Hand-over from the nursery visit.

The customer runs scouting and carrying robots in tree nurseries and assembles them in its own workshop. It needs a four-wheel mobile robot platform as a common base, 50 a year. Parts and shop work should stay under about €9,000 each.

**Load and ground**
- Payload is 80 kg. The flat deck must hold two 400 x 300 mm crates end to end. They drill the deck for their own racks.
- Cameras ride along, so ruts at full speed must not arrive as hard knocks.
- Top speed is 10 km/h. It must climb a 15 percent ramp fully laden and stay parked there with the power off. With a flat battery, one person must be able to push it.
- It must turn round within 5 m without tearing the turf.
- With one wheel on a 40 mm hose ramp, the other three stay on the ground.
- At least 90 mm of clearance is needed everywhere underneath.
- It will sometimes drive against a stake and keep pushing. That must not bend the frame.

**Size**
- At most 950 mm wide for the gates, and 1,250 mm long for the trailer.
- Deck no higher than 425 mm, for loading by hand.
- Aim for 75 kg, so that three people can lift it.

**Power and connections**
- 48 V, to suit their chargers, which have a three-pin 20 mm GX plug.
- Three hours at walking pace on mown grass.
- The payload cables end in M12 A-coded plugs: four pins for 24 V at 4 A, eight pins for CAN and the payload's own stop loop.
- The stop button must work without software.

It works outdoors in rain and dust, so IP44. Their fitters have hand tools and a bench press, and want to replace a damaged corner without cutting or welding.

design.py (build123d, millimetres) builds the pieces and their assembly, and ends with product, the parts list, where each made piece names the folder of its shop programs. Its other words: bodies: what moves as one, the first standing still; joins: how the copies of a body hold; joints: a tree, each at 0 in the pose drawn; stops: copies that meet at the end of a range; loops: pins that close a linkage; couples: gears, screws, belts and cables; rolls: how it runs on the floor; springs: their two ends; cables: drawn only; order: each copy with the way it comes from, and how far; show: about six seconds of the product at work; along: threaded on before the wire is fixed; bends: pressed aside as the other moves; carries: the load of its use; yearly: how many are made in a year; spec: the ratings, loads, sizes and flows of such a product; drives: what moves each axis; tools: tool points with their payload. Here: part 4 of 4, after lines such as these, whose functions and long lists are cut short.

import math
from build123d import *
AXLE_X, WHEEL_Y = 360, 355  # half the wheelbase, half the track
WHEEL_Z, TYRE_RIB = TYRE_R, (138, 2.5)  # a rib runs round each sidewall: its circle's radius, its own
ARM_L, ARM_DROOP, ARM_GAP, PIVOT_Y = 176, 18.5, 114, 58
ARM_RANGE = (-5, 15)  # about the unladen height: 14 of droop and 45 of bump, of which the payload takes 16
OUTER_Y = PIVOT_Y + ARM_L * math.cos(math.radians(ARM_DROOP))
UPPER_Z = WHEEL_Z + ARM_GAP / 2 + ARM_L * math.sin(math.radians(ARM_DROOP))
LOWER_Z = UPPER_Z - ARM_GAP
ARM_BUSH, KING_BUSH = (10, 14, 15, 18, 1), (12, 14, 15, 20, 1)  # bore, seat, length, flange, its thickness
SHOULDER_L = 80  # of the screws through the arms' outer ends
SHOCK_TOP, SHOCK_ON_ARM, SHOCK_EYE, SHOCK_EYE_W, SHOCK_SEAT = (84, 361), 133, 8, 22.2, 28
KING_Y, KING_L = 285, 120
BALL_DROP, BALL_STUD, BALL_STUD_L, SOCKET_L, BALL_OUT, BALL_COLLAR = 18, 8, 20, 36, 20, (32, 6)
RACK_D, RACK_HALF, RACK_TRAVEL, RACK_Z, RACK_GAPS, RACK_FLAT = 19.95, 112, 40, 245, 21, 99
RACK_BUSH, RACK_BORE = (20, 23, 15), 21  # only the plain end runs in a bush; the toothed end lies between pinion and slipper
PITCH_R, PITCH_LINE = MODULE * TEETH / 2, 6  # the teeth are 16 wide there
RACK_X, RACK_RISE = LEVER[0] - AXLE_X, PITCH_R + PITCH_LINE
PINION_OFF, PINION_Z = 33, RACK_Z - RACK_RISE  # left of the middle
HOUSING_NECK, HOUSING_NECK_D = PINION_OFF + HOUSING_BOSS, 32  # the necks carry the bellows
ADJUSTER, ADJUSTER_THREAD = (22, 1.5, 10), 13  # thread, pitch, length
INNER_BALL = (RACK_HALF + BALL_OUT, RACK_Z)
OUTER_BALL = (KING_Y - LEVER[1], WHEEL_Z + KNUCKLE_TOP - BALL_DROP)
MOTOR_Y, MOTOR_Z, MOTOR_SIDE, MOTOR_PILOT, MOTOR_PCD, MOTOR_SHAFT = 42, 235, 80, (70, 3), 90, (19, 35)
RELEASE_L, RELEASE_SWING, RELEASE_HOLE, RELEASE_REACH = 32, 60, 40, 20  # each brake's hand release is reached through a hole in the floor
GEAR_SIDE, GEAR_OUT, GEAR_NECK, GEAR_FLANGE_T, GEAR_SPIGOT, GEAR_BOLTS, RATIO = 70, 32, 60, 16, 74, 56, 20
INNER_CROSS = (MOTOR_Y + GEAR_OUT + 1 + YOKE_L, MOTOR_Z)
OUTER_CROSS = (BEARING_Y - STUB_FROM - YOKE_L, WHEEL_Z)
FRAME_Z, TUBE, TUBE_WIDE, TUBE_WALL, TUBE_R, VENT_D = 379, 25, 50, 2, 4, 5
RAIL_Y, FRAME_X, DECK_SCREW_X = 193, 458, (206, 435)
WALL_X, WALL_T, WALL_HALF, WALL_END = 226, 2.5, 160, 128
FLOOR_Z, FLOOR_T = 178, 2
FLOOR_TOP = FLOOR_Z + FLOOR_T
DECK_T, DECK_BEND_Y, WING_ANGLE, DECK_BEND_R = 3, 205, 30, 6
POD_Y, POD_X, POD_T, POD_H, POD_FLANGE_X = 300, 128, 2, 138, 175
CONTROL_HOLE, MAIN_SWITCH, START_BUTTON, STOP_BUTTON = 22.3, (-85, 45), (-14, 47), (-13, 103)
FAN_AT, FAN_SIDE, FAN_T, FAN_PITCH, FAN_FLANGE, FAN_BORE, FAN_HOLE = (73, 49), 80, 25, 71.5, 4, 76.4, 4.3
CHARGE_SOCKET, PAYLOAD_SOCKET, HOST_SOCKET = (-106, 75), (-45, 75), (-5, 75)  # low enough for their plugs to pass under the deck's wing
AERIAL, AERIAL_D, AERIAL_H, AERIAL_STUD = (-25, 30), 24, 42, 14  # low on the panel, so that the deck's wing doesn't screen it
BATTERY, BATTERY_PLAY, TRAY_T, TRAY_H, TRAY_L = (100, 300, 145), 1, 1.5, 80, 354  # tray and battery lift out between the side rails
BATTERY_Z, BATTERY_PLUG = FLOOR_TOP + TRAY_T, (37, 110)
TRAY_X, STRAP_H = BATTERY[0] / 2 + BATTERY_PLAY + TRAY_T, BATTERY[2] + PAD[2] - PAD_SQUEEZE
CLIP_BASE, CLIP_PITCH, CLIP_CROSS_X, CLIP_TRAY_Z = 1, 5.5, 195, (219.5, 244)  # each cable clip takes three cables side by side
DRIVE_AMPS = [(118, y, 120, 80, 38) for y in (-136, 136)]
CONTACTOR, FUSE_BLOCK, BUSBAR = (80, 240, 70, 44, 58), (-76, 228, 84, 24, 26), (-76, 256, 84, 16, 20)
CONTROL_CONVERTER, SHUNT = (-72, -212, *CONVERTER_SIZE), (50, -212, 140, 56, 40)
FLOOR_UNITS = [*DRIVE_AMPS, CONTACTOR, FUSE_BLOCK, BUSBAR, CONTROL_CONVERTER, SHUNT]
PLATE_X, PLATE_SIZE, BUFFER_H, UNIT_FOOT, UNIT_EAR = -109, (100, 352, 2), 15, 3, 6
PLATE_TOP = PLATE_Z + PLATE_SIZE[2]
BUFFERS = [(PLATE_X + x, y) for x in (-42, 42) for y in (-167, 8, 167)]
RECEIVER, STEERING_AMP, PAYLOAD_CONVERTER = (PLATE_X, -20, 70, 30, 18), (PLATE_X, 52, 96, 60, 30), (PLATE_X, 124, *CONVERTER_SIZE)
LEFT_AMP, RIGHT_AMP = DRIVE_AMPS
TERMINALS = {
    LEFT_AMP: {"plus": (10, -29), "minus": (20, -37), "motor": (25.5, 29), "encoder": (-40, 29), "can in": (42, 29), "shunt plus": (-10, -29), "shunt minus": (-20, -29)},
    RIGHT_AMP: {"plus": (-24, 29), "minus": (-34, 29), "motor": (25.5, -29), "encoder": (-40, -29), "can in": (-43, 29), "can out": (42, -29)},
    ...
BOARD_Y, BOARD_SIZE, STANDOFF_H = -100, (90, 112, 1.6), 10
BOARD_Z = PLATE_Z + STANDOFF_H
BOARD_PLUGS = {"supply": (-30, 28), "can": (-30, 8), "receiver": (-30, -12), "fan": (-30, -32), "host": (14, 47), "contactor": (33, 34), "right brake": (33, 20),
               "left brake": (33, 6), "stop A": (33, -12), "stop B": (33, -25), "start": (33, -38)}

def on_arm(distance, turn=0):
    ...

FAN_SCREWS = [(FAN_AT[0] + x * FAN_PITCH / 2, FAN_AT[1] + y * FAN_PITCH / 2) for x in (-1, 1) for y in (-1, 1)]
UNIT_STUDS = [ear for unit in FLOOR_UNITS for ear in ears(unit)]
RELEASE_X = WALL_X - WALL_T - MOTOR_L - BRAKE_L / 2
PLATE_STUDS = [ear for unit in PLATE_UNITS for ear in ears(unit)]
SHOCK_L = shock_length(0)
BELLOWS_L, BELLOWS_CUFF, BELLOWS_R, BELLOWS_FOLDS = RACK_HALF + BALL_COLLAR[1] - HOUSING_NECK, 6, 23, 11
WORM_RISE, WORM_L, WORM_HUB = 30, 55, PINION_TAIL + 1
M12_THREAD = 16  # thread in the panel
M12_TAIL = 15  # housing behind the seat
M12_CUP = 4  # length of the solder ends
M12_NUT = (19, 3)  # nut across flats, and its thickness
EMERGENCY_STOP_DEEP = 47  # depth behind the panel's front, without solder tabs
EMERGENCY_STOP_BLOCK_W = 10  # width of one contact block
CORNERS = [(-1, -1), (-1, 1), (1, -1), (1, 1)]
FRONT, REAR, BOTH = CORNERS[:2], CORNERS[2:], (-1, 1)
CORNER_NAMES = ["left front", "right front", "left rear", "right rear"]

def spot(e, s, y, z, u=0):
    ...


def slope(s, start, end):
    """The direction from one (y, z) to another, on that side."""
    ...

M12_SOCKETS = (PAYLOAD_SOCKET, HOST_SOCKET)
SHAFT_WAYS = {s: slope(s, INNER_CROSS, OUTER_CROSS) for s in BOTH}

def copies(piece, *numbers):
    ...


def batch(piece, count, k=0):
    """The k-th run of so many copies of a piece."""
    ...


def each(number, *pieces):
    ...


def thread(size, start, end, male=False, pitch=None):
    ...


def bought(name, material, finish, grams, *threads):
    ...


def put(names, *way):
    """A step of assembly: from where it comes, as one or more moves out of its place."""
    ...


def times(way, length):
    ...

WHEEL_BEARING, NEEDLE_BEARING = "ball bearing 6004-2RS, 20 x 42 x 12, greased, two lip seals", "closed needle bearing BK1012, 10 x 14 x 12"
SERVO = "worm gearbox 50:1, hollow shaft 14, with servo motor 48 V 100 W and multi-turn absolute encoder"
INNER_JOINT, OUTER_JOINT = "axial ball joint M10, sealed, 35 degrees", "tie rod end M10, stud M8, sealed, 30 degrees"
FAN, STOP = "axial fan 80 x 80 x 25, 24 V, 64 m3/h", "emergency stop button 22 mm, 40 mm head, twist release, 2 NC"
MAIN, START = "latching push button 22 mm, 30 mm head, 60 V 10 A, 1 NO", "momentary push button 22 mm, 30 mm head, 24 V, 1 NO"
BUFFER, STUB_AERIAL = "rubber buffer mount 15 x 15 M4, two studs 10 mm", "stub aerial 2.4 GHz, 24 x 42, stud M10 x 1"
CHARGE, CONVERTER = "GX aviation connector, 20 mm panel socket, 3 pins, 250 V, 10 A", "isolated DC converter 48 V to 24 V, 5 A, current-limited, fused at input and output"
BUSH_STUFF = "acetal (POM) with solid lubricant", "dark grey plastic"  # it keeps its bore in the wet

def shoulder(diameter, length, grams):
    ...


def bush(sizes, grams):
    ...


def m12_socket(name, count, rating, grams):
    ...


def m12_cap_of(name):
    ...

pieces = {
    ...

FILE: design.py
    "Steering servo": bought(SERVO, "aluminium, steel and copper", "black paint", 480),
    "Needle cup": bought(NEEDLE_BEARING, "case-hardened sheet steel", "bright steel", 2.75), "Needle cage": bought(NEEDLE_BEARING, "bearing steel 100Cr6 needles in a steel cage", "bright steel", 2.25),
    "Slipper spring": bought("disc spring DIN 2093 C, 20 x 10.2 x 0.5, free height 1.15, 254 N", "spring steel", "blackened spring steel", 0.9),
    "Slipper adjuster": bought("socket set screw M22 x 1.5 x 10, flat point, with locking patch", "steel", "zinc steel", 26, thread(ADJUSTER[0], (0, 0, 0), (0, 0, -ADJUSTER[2]), True, ADJUSTER[1])),
    "Inner ball": bought(INNER_JOINT, "hardened steel", "zinc steel", 71, thread(10, (0, 0, BALL_OUT), (0, 0, BALL_OUT + 14), True)),
    "Inner socket": bought(INNER_JOINT, "steel", "zinc steel", 60, thread(10, (0, 0, -SOCKET_L), (0, 0, 20 - SOCKET_L))),
    "Outer ball": bought(OUTER_JOINT, "hardened steel", "zinc steel", 36, thread(8, (0, 0, BALL_DROP + 4), (0, 0, BALL_DROP + BALL_STUD_L), True)),
    "Outer socket": bought(OUTER_JOINT, "steel", "zinc steel", 60, thread(10, (SOCKET_L, 0, 0), (SOCKET_L - 20, 0, 0))),
    "Rack bellows": bought("dipped rubber bellows, wall 0.6, cuffs for 32, 27 to 108 long, with two bands", "rubber CR", "black rubber", 15),
    "Battery": bought("lithium battery pack 48 V 18 Ah, 80 A, 120 A peak, with protection board, thermistor and a fused one-way charge port", "abs", "#24468c plastic", 6500),
    "Drive amplifier": bought("servo amplifier 48 V, 20 A, 45 A peak, CAN, safe torque off", "aluminium", "black anodised aluminium", 380),
    "Steering amplifier": bought("servo amplifier 48 V, 5 A, 10 A peak, CAN, safe torque off", "aluminium", "black anodised aluminium", 160),
    "Control converter": bought(CONVERTER, "aluminium", "aluminium", 260), "Payload converter": bought(CONVERTER, "aluminium", "aluminium", 260),
    "Shunt regulator": bought("shunt regulator 56 V with brake resistor 1.8 ohm, 200 W, 1700 W peak, and thermal cut-out", "aluminium", "aluminium", 480),
    "Receiver": bought("radio receiver 2.4 GHz, 5 V, SBUS, with failsafe", "abs", "black plastic", 25),
    "Contactor": bought("DC contactor 60 V 100 A, coil 24 V, with precharge, mirror contact and terminal cover", "pa6", "black plastic", 280),
    "Fuse block": bought("covered fuse block 58 V with 80 A and 10 A fuses", "pa6", "red plastic", 70),
    "Busbar": bought("covered busbar 100 A, 6 ways", "pa6", "black plastic", 60),
    "Fan frame": bought(FAN, "pbt, glass-filled", "black plastic", 43.5),
    "Fan rotor": bought(FAN, "pbt, glass-filled, on a steel ring magnet", "dark grey plastic", 30),
    "Fan guard": bought("plastic finger guard 80 x 80, push-in pegs on 71.5", "pa6", "black plastic", 11),
    "Stop button body": bought(STOP, "pa6", "black plastic", 14, thread(22, (0, 0, -13), (0, 0, -0.5), True, 1.5)),
    "Stop button head": bought(STOP, "pa6", "#d8261c plastic", 14),
    "Stop button nut": bought(STOP, "pa6", "grey plastic", 4, thread(22, (0, 0, -8), (0, 0, -2), False, 1.5)),
    "Stop button contacts": bought(STOP, "pa6", "grey plastic", 28),
    "Main switch body": bought(MAIN, "pa6", "black plastic", 22, thread(22, (0, 0, -24), (0, 0, -0.5), True, 1)),
    "Main switch head": bought(MAIN, "pa6", "#a81820 plastic", 8),
    "Start button body": bought(START, "pa6", "black plastic", 22, thread(22, (0, 0, -24), (0, 0, -0.5), True, 1)),
    "Start button head": bought(START, "pa6", "#1f3c78 plastic", 8),
    "Button nut": bought("panel nut M22 x 1", "brass, nickel plated", "nickel", 5, thread(22, (0, 0, 0), (0, 0, 4), False, 1)),
    "Charge socket": bought(CHARGE, "zinc alloy, nickel plated", "nickel", 14.9, thread(20, (0, 0, 0), (0, 0, 13), True, 1)),
    "Charge socket insert": bought(CHARGE, "phenolic", "black plastic", 2.4), "Charge socket pins": bought(CHARGE, "brass, silver plated", "brass", 2.31),
    "Charge socket nut": bought("panel nut M20 x 1", "brass, nickel plated", "nickel", 2.4, thread(20, (0, 0, 2), (0, 0, 4), False, 1)),
    "Charge cap": bought("rubber dust cap for a 20 mm GX socket", "rubber EPDM", "black rubber", 2.4),
    **m12_socket("Payload socket", 4, "250 V, 4 A", 0.77), **m12_socket("Host socket", 8, "30 V, 2 A", 1.13),
    "Payload cap": m12_cap_of("screw cap for an M12 socket"),
    "Host cap": m12_cap_of("shorting cap M12 A, 8 pins, two of them bridged"),  # it closes the stop loop while no computer is plugged in; its pins are left out
    "Socket nut": bought("panel nut M16 x 1.5", "brass, nickel plated", "nickel", 2.8, thread(M12_THREAD, (0, 0, 0), (0, 0, M12_NUT[1]), False, 1.5)),
    "Aerial": bought(STUB_AERIAL, "asa", "black plastic", 20, thread(10, (0, 0, -AERIAL_STUD), (0, 0, -0.5), True, 1)),
    "Aerial nut": bought(STUB_AERIAL, "brass, nickel plated", "nickel", 2, thread(10, (0, 0, 0), (0, 0, 3), False, 1)),
    "Buffer stud": bought(BUFFER, "zinc steel", "zinc steel", 2.9, thread(4, (0, 0, 0), (0, 0, -10), True)),
    "Buffer rubber": bought(BUFFER, "rubber, 55 shore a", "black rubber", 2.4),
    "Cable clip": bought("self-adhesive cable clip 24 x 20, snap-open, for bundles 17 x 5.5", "pa6", "black plastic", 1),
    "Arm bush": bush(ARM_BUSH, 1.7), "Kingpin bush": bush(KING_BUSH, 1.12), "Rack bush": bought("plain bush %g x %g x %g, plastic" % RACK_BUSH, *BUSH_STUFF, 2.2),
    "Arm shim": bought("shim ring 10 x 16 x 1, stainless, DIN 988", "stainless steel 304", "stainless steel", 0.96),
    "Pivot screw": shoulder(10, SHOULDER_L, 62), "Shock screw": shoulder(8, SHOULDER_L, 38), "Kingpin": shoulder(12, KING_L, 128),
    "Bore circlip": {**bought("bore circlip DIN 472 42 x 1.75, groove 44.5 x 1.85", "spring steel", "blackened spring steel", 5.4), "flexible": True},
    "Shaft circlip": {**bought("shaft circlip DIN 471 20 x 1.2, groove 19 x 1.3", "spring steel", "blackened spring steel", 1.3), "flexible": True},
    "Axle key": bought("parallel key DIN6885 A 6 x 6 x 25, steel C45", "steel C45", "bright steel", 6.7),
    "Pinion key": bought("parallel key DIN6885 A 5 x 5 x 20, steel C45", "steel C45", "bright steel", 3.7),
    "Pin washer": bought("large or penny washer ISO7093 M6, 18 x 1.6, zinc steel", "mild steel", "zinc steel", 2.8),
    "Pinion washer": bought("heavy washer DIN 6340 M6, 17 x 3, hardened", "hardened steel", "blackened steel", 4.6),
    "Rivet nut": bought("blind rivet nut M6, countersunk head, sheet 1.5-4, steel", "zinc steel", "zinc steel", 3.5, thread(6, (0, 0, -6), (0, 0, -14.5))),
    "Tube plug": bought("tube end plug or cap, plug for tube 25 x 25 x 1-2.5", "polyethylene", "light grey plastic", 3.7),
    "Wheel bearing inner ring": bought(WHEEL_BEARING, "bearing steel 100Cr6", "bright steel", 24), "Wheel bearing outer ring": bought(WHEEL_BEARING, "bearing steel 100Cr6", "bright steel", 45),
    **{name: {"bought": size, "finish": "stainless steel"} for name, size in (
        ("Deck screw", "ISO7380 M6x16"), ("Pin screw", "ISO7380 M6x12"), ("Pinion screw", "ISO7380 M6x12"), ("Pod screw", "ISO7380 M5x8"), ("Fan screw", "ISO7380 M4x12"), ("Bracket screw", "ISO7380 M8x12"),
        ("Boss screw", "ISO4026 M6x6"), ("Lug screw", "ISO4026 M6x6"), ("Knuckle screw", "ISO4026 M6x6"))},
    **{name: {"bought": size} for name, size in (
        ("Board screw", "ISO7380 M3x6"), ("Lever screw", "ISO4762 M8x20"), ("Motor screw", "ISO4762 M6x25"), ("Gearhead bolt", "ISO4762 M6x150"), ("Gearhead nut", "ISO7040 M6"),
        ("Housing screw", "ISO4762 M6x12"), ("Gearbox screw", "ISO4762 M6x70"), ("Wheel bolt", "ISO4762 M8x16"), ("Yoke screw", "ISO4026 M6x6"),
        ("Pivot washer", "ISO7089 M8"), ("Kingpin washer", "ISO7089 M10"), ("Kingpin nut", "ISO7040 M10"), ("Cap ring", "ORING 62x1.5"),
        ("Pivot nut", "ISO7040 M8"), ("Ball nut", "ISO7040 M8"), ("Shock nut", "ISO7040 M6"), ("Strap nut", "ISO7040 M5"), ("Unit nut", "ISO10511 M4"), ("Buffer nut", "ISO10511 M4"),
        ("Fan nut", "ISO10511 M4"), ("Jam nut", "ISO4035 M10"), ("Pin clip", "DIN6799 8"), ("Shock clip", "DIN6799 6"), ("M5 clinch nut", "CLINCH M5"),
        ("M5 stud", "STUD M5x15"), ("M4 stud", "STUD M4x12"), ("Standoff", "STANDOFF M3x10"))},
}

X, Y, Z = (1, 0, 0), (0, 1, 0), (0, 0, 1)
PLATE_STUD_COPIES, PLATE_NUT_COPIES = [batch(piece, len(UNIT_STUDS + PLATE_STUDS))[len(UNIT_STUDS):] for piece in ("M4 stud", "Unit nut")]
FRAME_CLIPS, TRAY_CLIP_COPIES = batch("Cable clip", 6), batch("Cable clip", 6, 1)
bodies, joins, joints, loops, couples, stops, springs = {"frame": ["Floor-1"]}, [], [], [], [], [], []


def joint(name, on, place, axis, kind="hinge", **more):
    """A joint that moves the body of the same name."""
    joints.append({"name": name, "type": kind, "on": on, "moves": name, "at": list(place), "axis": list(axis), **more})


def join(how, one, *others):
    joins.extend([one, other, how] for other in others)


# The frame is MIG welded in a jig, with pins through the shock towers; bulkheads and pin bosses are then drilled and reamed in line.
for n, wall in ((1, "Front wall-1"), (2, "Rear wall-1")):
    join("weld", wall, "Floor-1", "Side rail-1", "Side rail-2", f"Cross tube-{n}", f"Spine-{n + 2}")
    for tube in each(n, "Cross tube", "End tube"):
        join("weld", tube, "Side rail-1", "Side rail-2", f"Spine-{n}")
    for plate in (f"Bulkhead-{n}", "Bulkhead-3" if n == 1 else "Gearhead bulkhead-1"):
        join("weld", plate, f"Spine-{n}", f"Spine-{n + 2}")
    join("weld", f"Post-{n}", *each(n, "End tube", "Bulkhead", "Beam"))
    join("weld", f"Spine-{n}", *batch("Shock tower", 2, n - 1))
    join("weld", f"Beam-{n}", *batch("Horn", 2, n - 1))
    join("weld", f"Bumper-{n}", f"Bumper bracket-{n}")
    join("glue", f"Bumper-{n}", f"Bumper trim-{n}")
    join("press", wall, *batch("M5 clinch nut", 2, n - 1), *batch("M5 clinch nut", 2, n + 1))
    join("press", f"Side rail-{n}", *copies("Tube plug", n, n + 2))
    join("crimp", f"Side rail-{n}", *batch("Rivet nut", 4, n - 1))
join("weld", "Torque web-1", "Spine-4", "Gearhead bulkhead-1", "Bulkhead-2")
for plate, first in (("Bulkhead-3", 1), ("Bulkhead-1", 2), ("Gearhead bulkhead-1", 9), ("Bulkhead-2", 10)):
    join("weld", plate, *copies("Pin boss", *range(first, first + 8, 2)))
join("press", "Floor-1", *batch("M5 stud", 4), *batch("M4 stud", len(UNIT_STUDS)), *batch("Floor grommet", 2))
join("press", "Electronics plate-1", *batch("Standoff", 4), *PLATE_STUD_COPIES)
join("press", "Rack housing-1", "Rack bush-1", "Needle cup-1")
join("press", "Pinion-1", "Pinion key-1")
join("glue", "Deck-1", "Deck trim-1", *batch("Wing seal", 2))  # the trim has a bead of hot-melt in its groove
join("glue", "Floor-1", *batch("Floor seal", 2))
join("press", "Fan frame-1", "Fan guard-1")
join("glue", "Fan guard-1", "Air filter-1")  # by an adhesive rim; the filters are peeled off to be changed
join("glue", "Socket pod-1", "Air filter-2")
join("press", "Charge socket-1", "Charge cap-1")
join("glue", "Battery strap-1", *batch("Battery pad", 2))
join("press", "Rack housing-1", *batch("Rack bellows", 2))  # the cuffs are stretched on, and tied with bands that are not drawn
for holder, clip in zip([*copies("Side rail", 2, 2, 1, 1), *copies("Cross tube", 2, 2), *["Battery tray-1"] * len(TRAY_CLIP_COPIES)], FRAME_CLIPS + TRAY_CLIP_COPIES):
    join("glue", holder, clip)
for name in ("Charge socket", "Payload socket", "Host socket"):
    join("crimp", *each(1, name, f"{name} insert"))

RACK_RATIO = math.radians(PITCH_R)  # mm of rack for a degree of the pinion
STEER = RACK_TRAVEL / RACK_RATIO
bodies["steering"] = each(1, "Pinion", "Pinion key", "Pinion washer", "Pinion screw", "Steering output")
bodies["rack"] = ["Rack-1", "Inner ball-1", "Inner ball-2"]
joint("steering", "frame", (RACK_X, -PINION_OFF, PINION_Z), (-1, 0, 0), range=[-STEER, STEER])
joint("rack", "frame", (RACK_X, 0, RACK_Z), Y, "slide", range=[-RACK_TRAVEL, RACK_TRAVEL])
couples.append({"follows": "rack", "drive": "steering", "ratio": RACK_RATIO, "between": ["Rack-1", "Pinion-1"]})
stops += [{"joint": "rack", "at": -s * RACK_TRAVEL, "between": [f"Inner ball-{n}", "Rack housing-1"]} for n, s in ((1, -1), (2, 1))]
bends = [each(n, "Rack bellows", "Inner socket") for n in (1, 2)]
springs += [{"copy": f"Rack bellows-{n}", "from": ["frame", (RACK_X, s * HOUSING_NECK, RACK_Z)], "to": ["rack", (RACK_X, s * (HOUSING_NECK + BELLOWS_L), RACK_Z)]} for n, s in ((1, -1), (2, 1))]

AXLES = batch("Front axle", 2) + batch("Rear axle", 2)
for k, ((e, s), name) in enumerate(zip(CORNERS, CORNER_NAMES)):
    n, lift = k + 1, (s, 0, 0)
    upper, lower, holder, wheel, damper, rod = [f"{name} {part}" for part in ("upper arm", "lower arm", "carrier" if e < 0 else "upright", "wheel", "shock", "shock rod")]
    housing, outer_rings, inner_rings = f"Knuckle-{n}" if e < 0 else f"Upright-{n - 2}", batch("Wheel bearing outer ring", 2, k), batch("Wheel bearing inner ring", 2, k)
    bodies[upper] = [f"Wishbone-{2 * n - 1}", *batch("Arm bush", 4, 2 * k), *each(n, "Shock screw", "Shock nut")]
    bodies[lower] = [f"Wishbone-{2 * n}", *batch("Arm bush", 4, 2 * k + 1)]
    bodies[holder] = [*batch("Pivot screw", 2, k), *batch("Pivot washer", 2, k), *batch("Pivot nut", 2, k), *batch("Lug screw", 2, k)]
    bodies[wheel] = [AXLES[k], *each(n, "Bearing spacer", "Shaft circlip", "Tyre", "Rim", "Valve", "Hub cap", "Cap ring"), *inner_rings, *batch("Wheel bolt", 4, k)]
    bodies[damper], bodies[rod] = each(n, "Shock body", "Shock collar", "Shock spring"), each(n, "Shock rod", "Shock seat", "Shock buffer")
    for arm in (2 * k, 2 * k + 1):
        join("press", f"Wishbone-{arm + 1}", *batch("Arm bush", 4, arm))
    join("press", housing, *outer_rings)
    join("press", AXLES[k], *inner_rings)
    join("press", f"Cap ring-{n}", f"Rim-{n}", f"Hub cap-{n}")  # squeezed between the two; the cap pulls off by hand
    joint(upper, "frame", spot(e, s, PIVOT_Y, UPPER_Z), lift, range=list(ARM_RANGE), holds_by="load")  # the ground moves it against the coil spring
    joint(lower, "frame", spot(e, s, PIVOT_Y, LOWER_Z), lift)
    joint(holder, upper, spot(e, s, OUTER_Y, WHEEL_Z + ARM_GAP / 2), lift)
    loops.append({"between": [lower, holder], "at": spot(e, s, OUTER_Y, WHEEL_Z - ARM_GAP / 2), "axis": X})
    stroke = slope(s, SHOCK_TOP, on_arm(SHOCK_ON_ARM))
    joint(damper, "frame", spot(e, s, *SHOCK_TOP), lift)
    joint(rod, damper, spot(e, s, *on_arm(SHOCK_ON_ARM)), stroke, "slide")
    loops.append({"between": [rod, upper], "at": spot(e, s, *on_arm(SHOCK_ON_ARM)), "axis": X})
    stops += [{"joint": upper, "at": end, "between": each(n, piece, "Shock body")} for end, piece in zip(ARM_RANGE, ("Shock rod", "Shock seat"))]
    bends.append(each(n, "Shock buffer", "Shock body"))
    seats = [tuple(Vector(spot(e, s, *SHOCK_TOP)) + Vector(stroke) * d) for d in (SHOCK_SEAT, SHOCK_L - SHOCK_SEAT)]
    springs.append({"copy": f"Shock spring-{n}", "from": [damper, seats[0]], "to": [rod, seats[1]]})
    if e < 0:
        steered, link = f"{name} kingpin", f"{name} tie rod"
        bodies[holder] += [f"Carrier-{n}", *batch("Kingpin bush", 2, k)]
        bodies[steered] = [*each(n, "Knuckle", "Steering arm", "Bore circlip", "Outer spacer", "Outer ball", "Ball nut", "Kingpin", "Kingpin washer", "Kingpin nut"), *outer_rings,
                           *batch("Lever screw", 2, k), *batch("Knuckle screw", 2, k)]
        bodies[link] = [*each(n, "Tie rod", "Inner socket", "Outer socket"), *batch("Jam nut", 2, k)]
        join("press", f"Carrier-{n}", *batch("Kingpin bush", 2, k))
        joint(steered, holder, spot(e, s, KING_Y, WHEEL_Z), Z)
        joint(wheel, steered, spot(e, s, WHEEL_Y, WHEEL_Z), (0, -1, 0))
        joint(link, "rack", (RACK_X, s * INNER_BALL[0], RACK_Z), slope(s, INNER_BALL, OUTER_BALL), "ball")
        loops.append({"between": [link, steered], "type": "ball", "at": (RACK_X, s * OUTER_BALL[0], OUTER_BALL[1]), "axis": Z})
    else:
        m, way = n - 2, SHAFT_WAYS[s]
        pins = tuple(Vector(way).cross(Vector(X)))
        output, spin, lever, inner, tube, plunge, outer = [f"{name} {part}" for part in ("drive", "motor", "brake release", "inner cross", "shaft", "shaft slider", "outer cross")]
        bodies[holder] += [housing, *each(n, "Bore circlip", "Outer spacer"), *outer_rings]
        bodies[wheel] += [*each(2 * m, "Shaft yoke", "Yoke screw"), f"Axle key-{m}"]
        bodies[output] = [f"Gearhead output-{m}", *each(2 * m - 1, "Shaft yoke", "Yoke screw")]
        bodies[spin], bodies[lever] = each(m, "Motor rotor", "Gearhead input"), [f"Brake release-{m}"]
        bodies[inner], bodies[outer], bodies[tube], bodies[plunge] = [f"Shaft cross-{2 * m - 1}"], [f"Shaft cross-{2 * m}"], [f"Shaft sleeve-{m}"], [f"Shaft slider-{m}"]
        join("press", AXLES[k], f"Axle key-{m}")
        joint(wheel, holder, spot(e, s, WHEEL_Y, WHEEL_Z), (0, -1, 0))
        joint(output, "frame", spot(e, s, MOTOR_Y, MOTOR_Z), (0, -1, 0))
        joint(spin, "frame", (WALL_X, s * MOTOR_Y, MOTOR_Z), X)
        joint(lever, "frame", (RELEASE_X, s * MOTOR_Y, MOTOR_Z - MOTOR_SIDE / 2), Z, range=[0, RELEASE_SWING], holds_by=each(m, "Brake release", "Motor brake"))  # by the unit's own return spring
        joint(inner, output, spot(e, s, *INNER_CROSS), X)
        joint(tube, inner, spot(e, s, *INNER_CROSS), pins)
        joint(plunge, tube, spot(e, s, *OUTER_CROSS), way, "slide")
        joint(outer, plunge, spot(e, s, *OUTER_CROSS), pins)
        loops += [{"between": [outer, wheel], "at": spot(e, s, *OUTER_CROSS, u), "axis": X} for u in (-12, 12)]  # the cross's two journals
        couples.append({"follows": spin, "drive": output, "ratio": s * RATIO, "between": each(m, "Gearhead input", "Gearhead output"), "unit": True})

for name, place, travel in (("Stop button", STOP_BUTTON, 5), ("Main switch", MAIN_SWITCH, 3), ("Start button", START_BUTTON, 3)):
    bodies[name.lower()] = [f"{name} head-1"]
    joint(name.lower(), "frame", (place[0], -POD_Y, FLOOR_Z + place[1]), Y, "slide", range=[0, travel], holds_by=each(1, f"{name} head", f"{name} body"))  # by the unit's own latch or spring
bodies["fan"] = ["Fan rotor-1"]
joint("fan", "frame", (FAN_AT[0], -POD_Y, FLOOR_Z + FAN_AT[1]), Y)

ABOVE, BELOW = (0, 0, 300), (0, 0, -100)

# Frame
order = [put("Floor-1"), put("Front wall-1", (-120, 0, 0)), put("Rear wall-1", (120, 0, 0)), put(batch("Side rail", 2), ABOVE), put(batch("Cross tube", 2), ABOVE)]
for n, e in ((1, -1), (2, 1)):
    out = (e * 300, 0, 0)
    order += [put(f"Spine-{n}", ABOVE), put(f"End tube-{n}", ABOVE), put(batch("Shock tower", 2, n - 1), (0, 0, -250)),
              put("Bulkhead-3" if e < 0 else "Gearhead bulkhead-1", (0, 0, -250)), put(f"Bulkhead-{n}", (0, 0, -250)), put(f"Spine-{n + 2}", BELOW), put(f"Post-{n}", out), put(f"Beam-{n}", out),
              put(f"Horn-{2 * n - 1}", (0, -300, 0)), put(f"Horn-{2 * n}", (0, 300, 0))]
order += [put("Torque web-1", (0, 300, 0)), *[put(batch("Pin boss", 4, k), (0, s * 200, 0)) for k, (e, s) in enumerate(CORNERS)]]
order += [put(batch("Rivet nut", 8), ABOVE), put(batch("M5 stud", 4) + batch("M4 stud", len(UNIT_STUDS)), BELOW)]
for k, s in enumerate(BOTH):
    order.append(put(batch("M5 clinch nut", 4, k), (0, -s * 60, 0), ABOVE))
order += [put(batch("Floor grommet", 2), BELOW), put(batch("Tube plug", 2), (-100, 0, 0)), put(batch("Tube plug", 2, 1), (100, 0, 0))]

# Steering gear: both presses are done on the bench, and in the frame everything slides in
order += [{"group": "rack unit", "steps": [put("Rack housing-1"), put(each(1, "Needle cup", "Needle cage"), (-40, 0, 0)), put("Rack bush-1", (0, 40, 0)), put("Rack-1", (0, -220, 0))]},
          put("@rack unit", (0, 420, 0)), put(batch("Housing screw", 2), (90, 0, 0), ABOVE),
          {"group": "gearmotor", "steps": [put("Pinion-1"), put("Pinion key-1", (0, 30, 0)), put(each(1, "Steering gearbox", "Steering output", "Steering servo"), (90, 0, 0)),
                                           put("Pinion washer-1", (30, 0, 0)), put("Pinion screw-1", (30, 0, 0))]},
          put("@gearmotor", (130, 0, 0), ABOVE), put(batch("Gearbox screw", 4), (90, 0, 0), ABOVE),
          *[put(name, (0, 0, 40), (0, -200, 0)) for name in each(1, "Rack slipper", "Slipper spring", "Slipper adjuster")]]

# Drives: the gearheads' bolts are tightened after the motors' screws
order += [put(each(k + 1, "Gearhead case", "Gearhead input", "Gearhead output"), (WALL_T + 1, 0, 0), (0, s * 300, 0)) for k, s in enumerate(BOTH)]
order += [put(batch("Gearhead bolt", 4), (0, -300, 0)), put(batch("Gearhead nut", 4), (0, 200, 0))]
for k, s in enumerate(BOTH):
    m = k + 1
    order += [put(each(m, "Motor stator", "Motor rotor", "Motor brake", "Brake release", "Motor encoder"), (-90, 0, 0), ABOVE), put(batch("Motor screw", 4, k), (-190, 0, 0), ABOVE),
              put([*batch("Shaft yoke", 2, k), *batch("Shaft cross", 2, k), *each(m, "Shaft sleeve", "Shaft slider")], (0, s * 250, 0)), put(f"Yoke screw-{2 * m - 1}", (-20, 0, 0), (0, 0, -200))]

# Corners
for k, (e, s) in enumerate(CORNERS):
    n, out, side, droop = k + 1, (e * 300, 0, 0), (0, s * 150, 0), times(slope(s, INNER_BALL, OUTER_BALL), 260)
    for arm in (2 * k + 1, 2 * k):
        bushes = [put(f"Arm bush-{4 * arm + j + 1}", (-e * BOTH[j % 2] * 16, 0, 0), (0, 0, 120)) for j in range(4)]
        damper = [put(each(n, "Shock body", "Shock collar", "Shock rod", "Shock seat", "Shock buffer", "Shock spring"), (0, 0, 150)), put(f"Shock screw-{n}", out), put(f"Shock nut-{n}", times(out, -0.3))]
        order += [{"group": f"arm {arm + 1}", "steps": [put(f"Wishbone-{arm + 1}"), *bushes, *(damper if arm == 2 * k else [])]}, put(f"@arm {arm + 1}", (0, s * 260, -65) if arm == 2 * k else droop),
                  put(batch("Arm shim", 2, arm), ABOVE if arm == 2 * k else BELOW),
                  {"group": f"pin {arm + 1}", "steps": [put(f"Pivot pin-{arm + 1}"), put(f"Pin washer-{arm + 1}", out), put(f"Pin screw-{arm + 1}", out)]}, put(f"@pin {arm + 1}", out),
                  put(f"Pin clip-{arm + 1}", (0, s * 12, 0), (-e * 10, 0, 0), (0, s * 250, 0)), put(batch("Boss screw", 2, arm), ABOVE if arm == 2 * k else BELOW)]
    order += [put(f"Shock pin-{n}", (e * 42, 0, 0), ABOVE), put(f"Shock clip-{n}", ABOVE)]
    rings = list(zip(batch("Wheel bearing outer ring", 2, k), batch("Wheel bearing inner ring", 2, k)))
    steps = [put(f"Knuckle-{n}" if e < 0 else f"Upright-{n - 2}"), put(list(rings[0]), side), put(f"Outer spacer-{n}", side), put(f"Bearing spacer-{n}", side), put(list(rings[1]), side),
             put(f"Bore circlip-{n}", side), put(AXLES[k], side), put(f"Shaft circlip-{n}", times(side, -1))]
    if e < 0:
        order += [put(f"Rack bellows-{n}", side), put(each(n, "Inner ball", "Inner socket"), side),
                  {"group": f"tie rod {n}", "steps": [put(f"Tie rod-{n}"), put(f"Jam nut-{2 * n - 1}", times(droop, -0.3)), put(f"Jam nut-{2 * n}", times(droop, 0.3))]}, put(f"@tie rod {n}", droop)]
        steps += [put(f"Steering arm-{n}", ABOVE), put(batch("Lever screw", 2, k), ABOVE), put(each(n, "Outer ball", "Outer socket"), BELOW), put(f"Ball nut-{n}", ABOVE),
                  {"group": f"carrier {n}", "steps": [put(f"Carrier-{n}"), put(f"Kingpin bush-{2 * n - 1}", (0, 0, -20), side), put(f"Kingpin bush-{2 * n}", (0, 0, 20), side)]},
                  put(f"@carrier {n}", times(side, -1)), put(f"Kingpin-{n}", ABOVE), put(f"Kingpin washer-{n}", BELOW), put(f"Kingpin nut-{n}", BELOW),
                  put(batch("Knuckle screw", 2, k), (s * 100, 0, 0))]
    else:
        steps.append(put(f"Axle key-{n - 2}", (0, 0, -s * 4), times(side, -1)))
    order += [{"group": f"hub {n}", "steps": steps}, put(f"@hub {n}", droop if e < 0 else side), put(batch("Pivot screw", 2, k), out),
              *[put(batch(piece, 2, k), (-e * 16, 0, 0), side) for piece in ("Pivot washer", "Pivot nut")], put(f"Lug screw-{2 * n - 1}", ABOVE), put(f"Lug screw-{2 * n}", BELOW)]
    if e > 0:
        order.append(put(f"Yoke screw-{2 * n - 4}", out))

# Electrics, pods, bumpers, wheels and deck
order += [put(batch("Drive amplifier", 2) + each(1, "Contactor", "Fuse block", "Busbar"), ABOVE), put(each(1, "Control converter", "Shunt regulator"), (0, 0, 20), (0, -200, 0)),
          put(batch("Unit nut", len(UNIT_STUDS)), ABOVE), *[put(f"Floor seal-{k + 1}", (0, 0, 70), (0, s * 200, 0)) for k, s in enumerate(BOTH)]]
for k in range(len(BUFFERS)):
    order += [put([*batch("Buffer stud", 2, k), f"Buffer rubber-{k + 1}"], ABOVE), put(f"Buffer nut-{2 * k + 1}", BELOW)]
order += [{"group": "electronics", "steps": [put("Electronics plate-1"), put(batch("Standoff", 4) + PLATE_STUD_COPIES, BELOW), put(each(1, "Controller board", "Receiver", "Steering amplifier", "Payload converter"), ABOVE),
                                             put(batch("Board screw", 4) + PLATE_NUT_COPIES, ABOVE)]},
          put("@electronics", ABOVE), put(copies("Buffer nut", *range(2, 2 * len(BUFFERS) + 1, 2)), ABOVE),
          put(FRAME_CLIPS[:2], (0, 0, -10), (0, 150, 0)), put(FRAME_CLIPS[2:4], (0, 0, -10), (0, -150, 0)), put(FRAME_CLIPS[4:], (0, 0, -10), (-60, 0, 0), ABOVE),
          put("Battery tray-1", ABOVE), put(TRAY_CLIP_COPIES[:3], (-10, 0, 0), ABOVE), put(TRAY_CLIP_COPIES[3:], (-10, 0, 0), ABOVE), put("Battery-1", ABOVE),
          {"group": "strap", "steps": [put("Battery strap-1"), put(batch("Battery pad", 2), (0, 0, -200))]}, put("@strap", ABOVE), put(batch("Strap nut", 4), ABOVE)]
FRONT_OF, BEHIND = (0, -120, 0), (0, 120, 0)
order += [{"group": "switch pod", "steps": [
              put("Switch pod-1"), put(each(1, "Fan frame", "Fan rotor"), BEHIND), put(batch("Fan screw", 4), FRONT_OF),
              *[put(f"Fan nut-{k + 1}", (0, 7, 0), (math.copysign(9, x - FAN_AT[0]), 0, math.copysign(9, z - FAN_AT[1])), BEHIND) for k, (x, z) in enumerate(FAN_SCREWS)],
              *[put(each(1, f"{name} body", f"{name} head"), FRONT_OF) for name in ("Stop button", "Main switch", "Start button")],
              put(["Stop button nut-1", *batch("Button nut", 2)], BEHIND), put("Stop button contacts-1", BEHIND), put("Fan guard-1", BEHIND), put("Air filter-1", BEHIND)]},
          put("@switch pod", FRONT_OF), put(batch("Pod screw", 4), times(FRONT_OF, 2)),
          {"group": "socket pod", "steps": [
              put("Socket pod-1"), put("Air filter-2", FRONT_OF), put(each(1, "Charge socket", "Charge socket insert", "Charge socket pins"), FRONT_OF),
              *[put(each(1, name, f"{name} insert", f"{name} contacts"), BEHIND) for name in ("Payload socket", "Host socket")], put(each(1, "Aerial", "Charge socket nut"), BEHIND),
              put(["Aerial nut-1", *batch("Socket nut", 2)], FRONT_OF), put(each(1, "Charge cap", "Payload cap", "Host cap"), BEHIND)]},
          put("@socket pod", BEHIND), put(batch("Pod screw", 4, 1), times(BEHIND, 2))]
for n, e in ((1, -1), (2, 1)):
    order += [{"group": f"bumper {n}", "steps": [put(f"Bumper-{n}"), put(f"Bumper bracket-{n}", (-e * 150, 0, 0)), {"put": [f"Bumper trim-{n}"], "in_place": "wound"}]}, put(f"@bumper {n}", (e * 200, 0, 0)),
              put(batch("Bracket screw", 2, 2 * n - 2), (0, -20, 0), BELOW), put(batch("Bracket screw", 2, 2 * n - 1), (0, 20, 0), BELOW)]
for k, (e, s) in enumerate(CORNERS):
    order += [put(each(k + 1, "Tyre", "Rim", "Valve"), (0, s * 200, 0)), put(batch("Wheel bolt", 4, k), (0, s * 100, 0)),
              {"group": f"cap {k + 1}", "steps": [put(f"Hub cap-{k + 1}"), put(f"Cap ring-{k + 1}", (0, -s * 30, 0))]}, put(f"@cap {k + 1}", (0, s * 100, 0))]
order += [{"group": "deck", "steps": [put("Deck-1"), {"put": ["Deck trim-1"], "in_place": "wound"}, put(batch("Wing seal", 2), (0, 0, -150))]}, put("@deck", ABOVE), put(batch("Deck screw", 8), ABOVE)]


def cable(d, colour, *points):
    """A cable along straight runs, bent round each corner with a radius of a little over three diameters."""
    points = [Vector(p) for p in points]
    runs = [(b - a).normalized() for a, b in zip(points, points[1:])]
    through = [(points[0], runs[0])]
    for point, before, after in zip(points[1:], runs, runs[1:]):
        leg = 3.3 * d * math.tan(math.radians(before.get_angle(after) / 2))
        through += [(point - before * leg, before), (point + after * leg, after)]
    return {"d": d, "finish": f"{colour} plastic", "through": [["frame", list(p), list(way)] for p, way in [*through, (points[-1], runs[-1])]]}


def bridge(start, height, *rest):
    """Up from a terminal, level past some places (x, y), and down to the last, unless that lies level."""
    *places, end = rest
    level = [(p[0], p[1], height) for p in (start, *places, end)]
    return [*([start] if start[2] != height else []), *level, *([end] if end[2] != height else [])]


def clipped(start, rise, *rest):
    """Up from a terminal to a height, through some places along the clips, and down from another height to the last terminal."""
    *places, fall, end = rest
    return [start, (*start[:2], rise), *places, (*end[:2], fall), end]


def under_rail(s, lane, *xs):
    """Lane -1 is the inner one of a clip's three."""
    return [(x, s * (RAIL_Y + lane * CLIP_PITCH), FRAME_Z - TUBE - CLIP_RISE) for x in xs]


def under_cross_tube(lane, *ys):
    return [(CLIP_CROSS_X + lane * CLIP_PITCH, y, FRAME_Z - TUBE - CLIP_RISE) for y in ys]


def along_tray(row, lane, *ys):
    return [(-TRAY_X - CLIP_RISE, y, CLIP_TRAY_Z[row] + lane * CLIP_PITCH) for y in ys]


def terminal(unit, name):
    x, y = TERMINALS[unit][name]
    return unit[0] + x, unit[1] + y, unit[4] + (FLOOR_TOP if unit in FLOOR_UNITS else PLATE_TOP)


def plug(name):
    return PLATE_X + BOARD_PLUGS[name][0], BOARD_Y + BOARD_PLUGS[name][1], BOARD_Z + BOARD_SIZE[2]


def behind(s, place, depth, x=0):
    """A terminal at the back of something in a pod's panel."""
    return -s * place[0] + x, s * (POD_Y - depth), FLOOR_Z + place[1]


def on_motor(s, back, high):
    return WALL_X - WALL_T - back, s * MOTOR_Y, MOTOR_Z + high


def on_battery(x, y):
    return BATTERY_PLUG[0] + x, BATTERY_PLUG[1] + y, BATTERY_Z + BATTERY[2] + 4


CLIP_RISE = CLIP_BASE + CLIP_PITCH / 2

BATTERY_TOP, START_AT = on_battery(0, 0)[2], behind(-1, START_BUTTON, 34)
STOP_A, STOP_B = [behind(-1, STOP_BUTTON, EMERGENCY_STOP_DEEP, k * EMERGENCY_STOP_BLOCK_W / 2) for k in BOTH]
MAIN_IN, MAIN_OUT = behind(-1, MAIN_SWITCH, 34, 4), behind(-1, MAIN_SWITCH, 34, -4)
CHARGE_AT, AERIAL_AT = behind(1, CHARGE_SOCKET, 15.5), behind(1, AERIAL, AERIAL_STUD)
PAYLOAD_AT, HOST_AT = [behind(1, place, M12_TAIL + M12_CUP) for place in M12_SOCKETS]
FAN_LEAD = (FAN_AT[0], POD_T + FAN_T / 2 - POD_Y, FLOOR_Z + FAN_AT[1] + FAN_SIDE / 2)
SERVO_PLUGS = [(WALL_T + WORM_L / 2 - WALL_X, 36 + y - PINION_OFF, PINION_Z + WORM_RISE + 28) for y in (54, 85)]

# Rails
#   48 V, 80 A: battery, 80 A fuse, contactor (10 mm2), then each of the three amplifiers (6 mm2); every return ends on the busbar.
#     The drive amplifiers are set to 32 A, which gives 70 N m; at full speed the robot then draws 72 A, and 80 A from a pack at 42 V.
#     The shunt regulator lies behind the contactor and burns what the pack can't take when braking; while it works, the board holds the speed to 0.9 m/s.
#   48 V, 10 A: battery, 10 A fuse, main switch, both converters (1.5 mm2).
#   24 V, 5 A: control converter to the controller board (2.2 A, fused there).
#   24 V, 5 A, isolated and fused: payload converter to the payload socket, two female contacts a pole.
#   5 V, 0.5 A and 3.3 V, 0.3 A: regulators on the board, for the receiver, the CAN transceivers and the processor.
#   54.6 V, 5 A: charge socket to the battery's fused charge port, which gives no current back.
# Loads and inputs
#   Drive motors and their encoders: each to its own amplifier, by a screened 4 x 2.5 mm2 cable and a screened 8-core.
#   Steering servo and its encoder: to the steering amplifier, by a 4 x 0.75 mm2 cable and a screened 8-core.
#   Amplifiers: one 4-core with CAN and safe torque off, from the board through the steering amplifier and the right drive to the left drive.
#   Brakes (0.5 A each), contactor coil (0.4 A) and fan (0.1 A): a switched output each on the board; the contactor's mirror contact is read back.
#   Stop button: two channels in two cables. A opens the plus of the contactor coil and both brakes; B opens their minus and the amplifiers' safe torque off.
#     The board compares both, and closes the contactor only after the start button is pressed and if its mirror contact has shown it open.
#   Host socket: the board's second CAN line, for the payload's commands, odometry and battery state, and a loop of stop channel B.
#   Receiver: the board's serial input; aerial by coax.
cables = [
    cable(6.5, "red", *bridge(on_battery(-4, 28), BATTERY_TOP, (BATTERY_PLUG[0] - 4, FUSE_BLOCK[1]), terminal(FUSE_BLOCK, "battery"))),
    cable(6.5, "black", *bridge(on_battery(4, 28), BATTERY_TOP, (BATTERY_PLUG[0] + 4, BUSBAR[1]), terminal(BUSBAR, "battery"))),
    cable(6, "black", on_battery(8, 0), (CHARGE_AT[0], BATTERY_PLUG[1], BATTERY_TOP), (CHARGE_AT[0], 262, BATTERY_TOP), (CHARGE_AT[0], 262, CHARGE_AT[2]), CHARGE_AT),
    cable(6.5, "red", *bridge(terminal(FUSE_BLOCK, "80 A"), 268, terminal(CONTACTOR, "in"))),
    cable(5, "red", *bridge(terminal(CONTACTOR, "right"), 256, terminal(RIGHT_AMP, "plus"))),
    cable(5, "red", *clipped(terminal(CONTACTOR, "left"), 280, (86, RAIL_Y, 315), *under_rail(1, 0, 86, 152), *under_cross_tube(0, 144, -112), 270, terminal(LEFT_AMP, "plus"))),
    cable(5, "red", *clipped(terminal(CONTACTOR, "steering"), 276, *under_rail(1, -1, 60, -56), 268, terminal(STEERING_AMP, "plus"))),
    cable(5, "black", *bridge(terminal(BUSBAR, "right"), 236, (20, 200), (60, 200), terminal(RIGHT_AMP, "minus"))),
    cable(5, "black", *clipped(terminal(BUSBAR, "left"), 270, *under_rail(1, 1, -45, 155), *under_cross_tube(1, 147, -122), 280, terminal(LEFT_AMP, "minus"))),
    cable(5, "black", *bridge(terminal(BUSBAR, "steering"), 262, (-59, 232), (-68, 170), (-68, 100), terminal(STEERING_AMP, "minus"))),
    *[cable(4, colour, *bridge(terminal(LEFT_AMP, f"shunt {pole}"), 240, terminal(SHUNT, pole))) for pole, colour in (("plus", "red"), ("minus", "black"))],
    cable(3, "black", *bridge(terminal(BUSBAR, "converter"), 248, terminal(PAYLOAD_CONVERTER, "minus"))),
    cable(3, "black", *clipped(terminal(PAYLOAD_CONVERTER, "minus on"), 242, (-70, 120, 242), *along_tray(0, 1, 90, -190), 225, terminal(CONTROL_CONVERTER, "minus"))),
    cable(3, "red", terminal(FUSE_BLOCK, "10 A"), (*terminal(FUSE_BLOCK, "10 A")[:2], 236), *along_tray(1, 1, 170, -170), (MAIN_IN[0], -205, 250), (MAIN_IN[0], -250, MAIN_IN[2]), MAIN_IN),
    cable(3, "red", MAIN_OUT, (MAIN_OUT[0], terminal(CONTROL_CONVERTER, "plus")[1], MAIN_OUT[2]), terminal(CONTROL_CONVERTER, "plus")),
    cable(3, "red", *bridge(terminal(PAYLOAD_CONVERTER, "plus"), CLIP_TRAY_Z[1], *along_tray(1, 0, 70, -150), terminal(CONTROL_CONVERTER, "plus on"))),
    cable(5, "grey", *bridge(terminal(CONTROL_CONVERTER, "out"), 246, plug("supply"))),
    cable(6, "grey", *bridge(terminal(PAYLOAD_CONVERTER, "out"), 290, (PLATE_X, 196), (PAYLOAD_AT[0], 196), (PAYLOAD_AT[0], 244, 290)), (PAYLOAD_AT[0], 270, PAYLOAD_AT[2]), PAYLOAD_AT),
    cable(5, "blue", plug("host"), (*plug("host")[:2], 232), *along_tray(0, 0, -20, 200), (HOST_AT[0], 230, 222), (HOST_AT[0], 262, HOST_AT[2]), HOST_AT),
    *[cable(8, "orange", *bridge(terminal(amp, "motor"), 316, on_motor(s, 80, 52))) for s, amp in zip(BOTH, DRIVE_AMPS)],
    *[cable(5, "green", *bridge(terminal(amp, "encoder"), 300, on_motor(s, 152, 48))) for s, amp in zip(BOTH, DRIVE_AMPS)],
    cable(6, "orange", *bridge(terminal(STEERING_AMP, "motor"), 312, SERVO_PLUGS[0])),
    cable(5, "green", *bridge(terminal(STEERING_AMP, "encoder"), 304, SERVO_PLUGS[1])),
    cable(4, "purple", *bridge(plug("can"), 280, (-160, -70), (-160, 0), terminal(STEERING_AMP, "can in"))),
    cable(4, "purple", *clipped(terminal(STEERING_AMP, "can out"), 290, *under_rail(1, 0, -90, 72), (70, 176, 310), 270, terminal(RIGHT_AMP, "can in"))),
    cable(4, "purple", *clipped(terminal(RIGHT_AMP, "can out"), 280, *under_cross_tube(-1, 92, -92), 280, terminal(LEFT_AMP, "can in"))),
    cable(4, "grey", *clipped(plug("contactor"), 232, *along_tray(1, -1, -40, 190), (30, 214, 258), 258, terminal(CONTACTOR, "coil"))),
    cable(4, "grey", *clipped(plug("right brake"), 296, *under_rail(-1, 0, -84, 120), (114, -20, 304), 304, on_motor(1, 124, 48))),
    cable(4, "grey", *clipped(plug("left brake"), 270, *under_rail(-1, -1, -58, 96), 304, on_motor(-1, 124, 48))),
    cable(4, "yellow", *bridge(plug("stop A"), STOP_A[2], (-90, -150), (-90, -222), (STOP_A[0], -222), STOP_A)),
    cable(4, "yellow", *bridge(plug("stop B"), STOP_B[2], (-76, -206), (STOP_B[0], -206), STOP_B)),
    cable(4, "grey", *bridge(plug("start"), 232, (-76, -200), (START_AT[0], -200), (START_AT[0], -232, 232)), (START_AT[0], -252, START_AT[2]), START_AT),
    cable(3, "black", *clipped(plug("fan"), 270, *under_rail(-1, 1, -110, 20), 290, FAN_LEAD)),
    cable(3, "black", *bridge(plug("receiver"), 228, (-122, -80), terminal(RECEIVER, "board"))),
    cable(3, "black", *bridge(terminal(RECEIVER, "aerial"), 258, (-107, 40), (-103, 180), (-15, 245, 290)), (AERIAL_AT[0], 266, 250), (AERIAL_AT[0], 266, AERIAL_AT[2]), AERIAL_AT),
]


def arms(one, other):
    """The two diagonal pairs of wheels, lifted by so many degrees."""
    return {f"{name} upper arm": turn for name, turn in zip(CORNER_NAMES, (one, other, other, one))}


def wheels(turn):
    return {f"{name} wheel": turn for name in CORNER_NAMES[2:]}


product = {
    "name": "Four-wheel mobile robot platform",
    "yearly": 50,
    "pieces": pieces, "bodies": bodies, "joins": joins, "joints": joints, "loops": loops, "couples": couples, "stops": stops, "springs": springs, "bends": bends, "cables": cables, "order": order,
    "rolls": {"along": [-1, 0, 0], "wheels": [[f"{name} wheel", f"Tyre-{k + 1}"] for k, name in enumerate(CORNER_NAMES)], "driven_by": "left rear wheel"},
    "drives": [{"joint": "steering", "by": ["Steering gearbox-1", "Steering output-1"], "rated": 8.8, "peak": 20, "speed": 360},
               *[{"joint": f"{name} wheel", "by": each(m, "Motor stator", "Motor rotor"), "rated": 34, "peak": 70, "speed": 900, "brake": True} for m, name in enumerate(CORNER_NAMES[2:], 1)]],
    "tools": [{"on": "Deck-1", "at": [0, 0, FRAME_Z + DECK_T], "payload_kg": 80}],
    "carries": [{"on": ["Deck-1"], "newtons": 800}],
    "spec": {"grams": 75000, "volts": 48, "ip": 44,
             "loads": [{"joint": "steering", "newton_metres": 20}, {"joint": "left rear wheel", "newton_metres": 70}]},
    "show": [{"move": {**wheels(180), **arms(13, 2), "fan": 1080}, "seconds": 1.1}, {"move": {**wheels(360), **arms(2, 13), "fan": 2160}, "seconds": 1.1},
             {"move": {"steering": STEER, **arms(2, 2)}, "seconds": 0.8}, {"move": {"steering": -STEER, **arms(14, 14)}, "seconds": 1.4},
             {"move": {"steering": 0, **wheels(0), **arms(2, 2)}, "seconds": 1.6}],
}
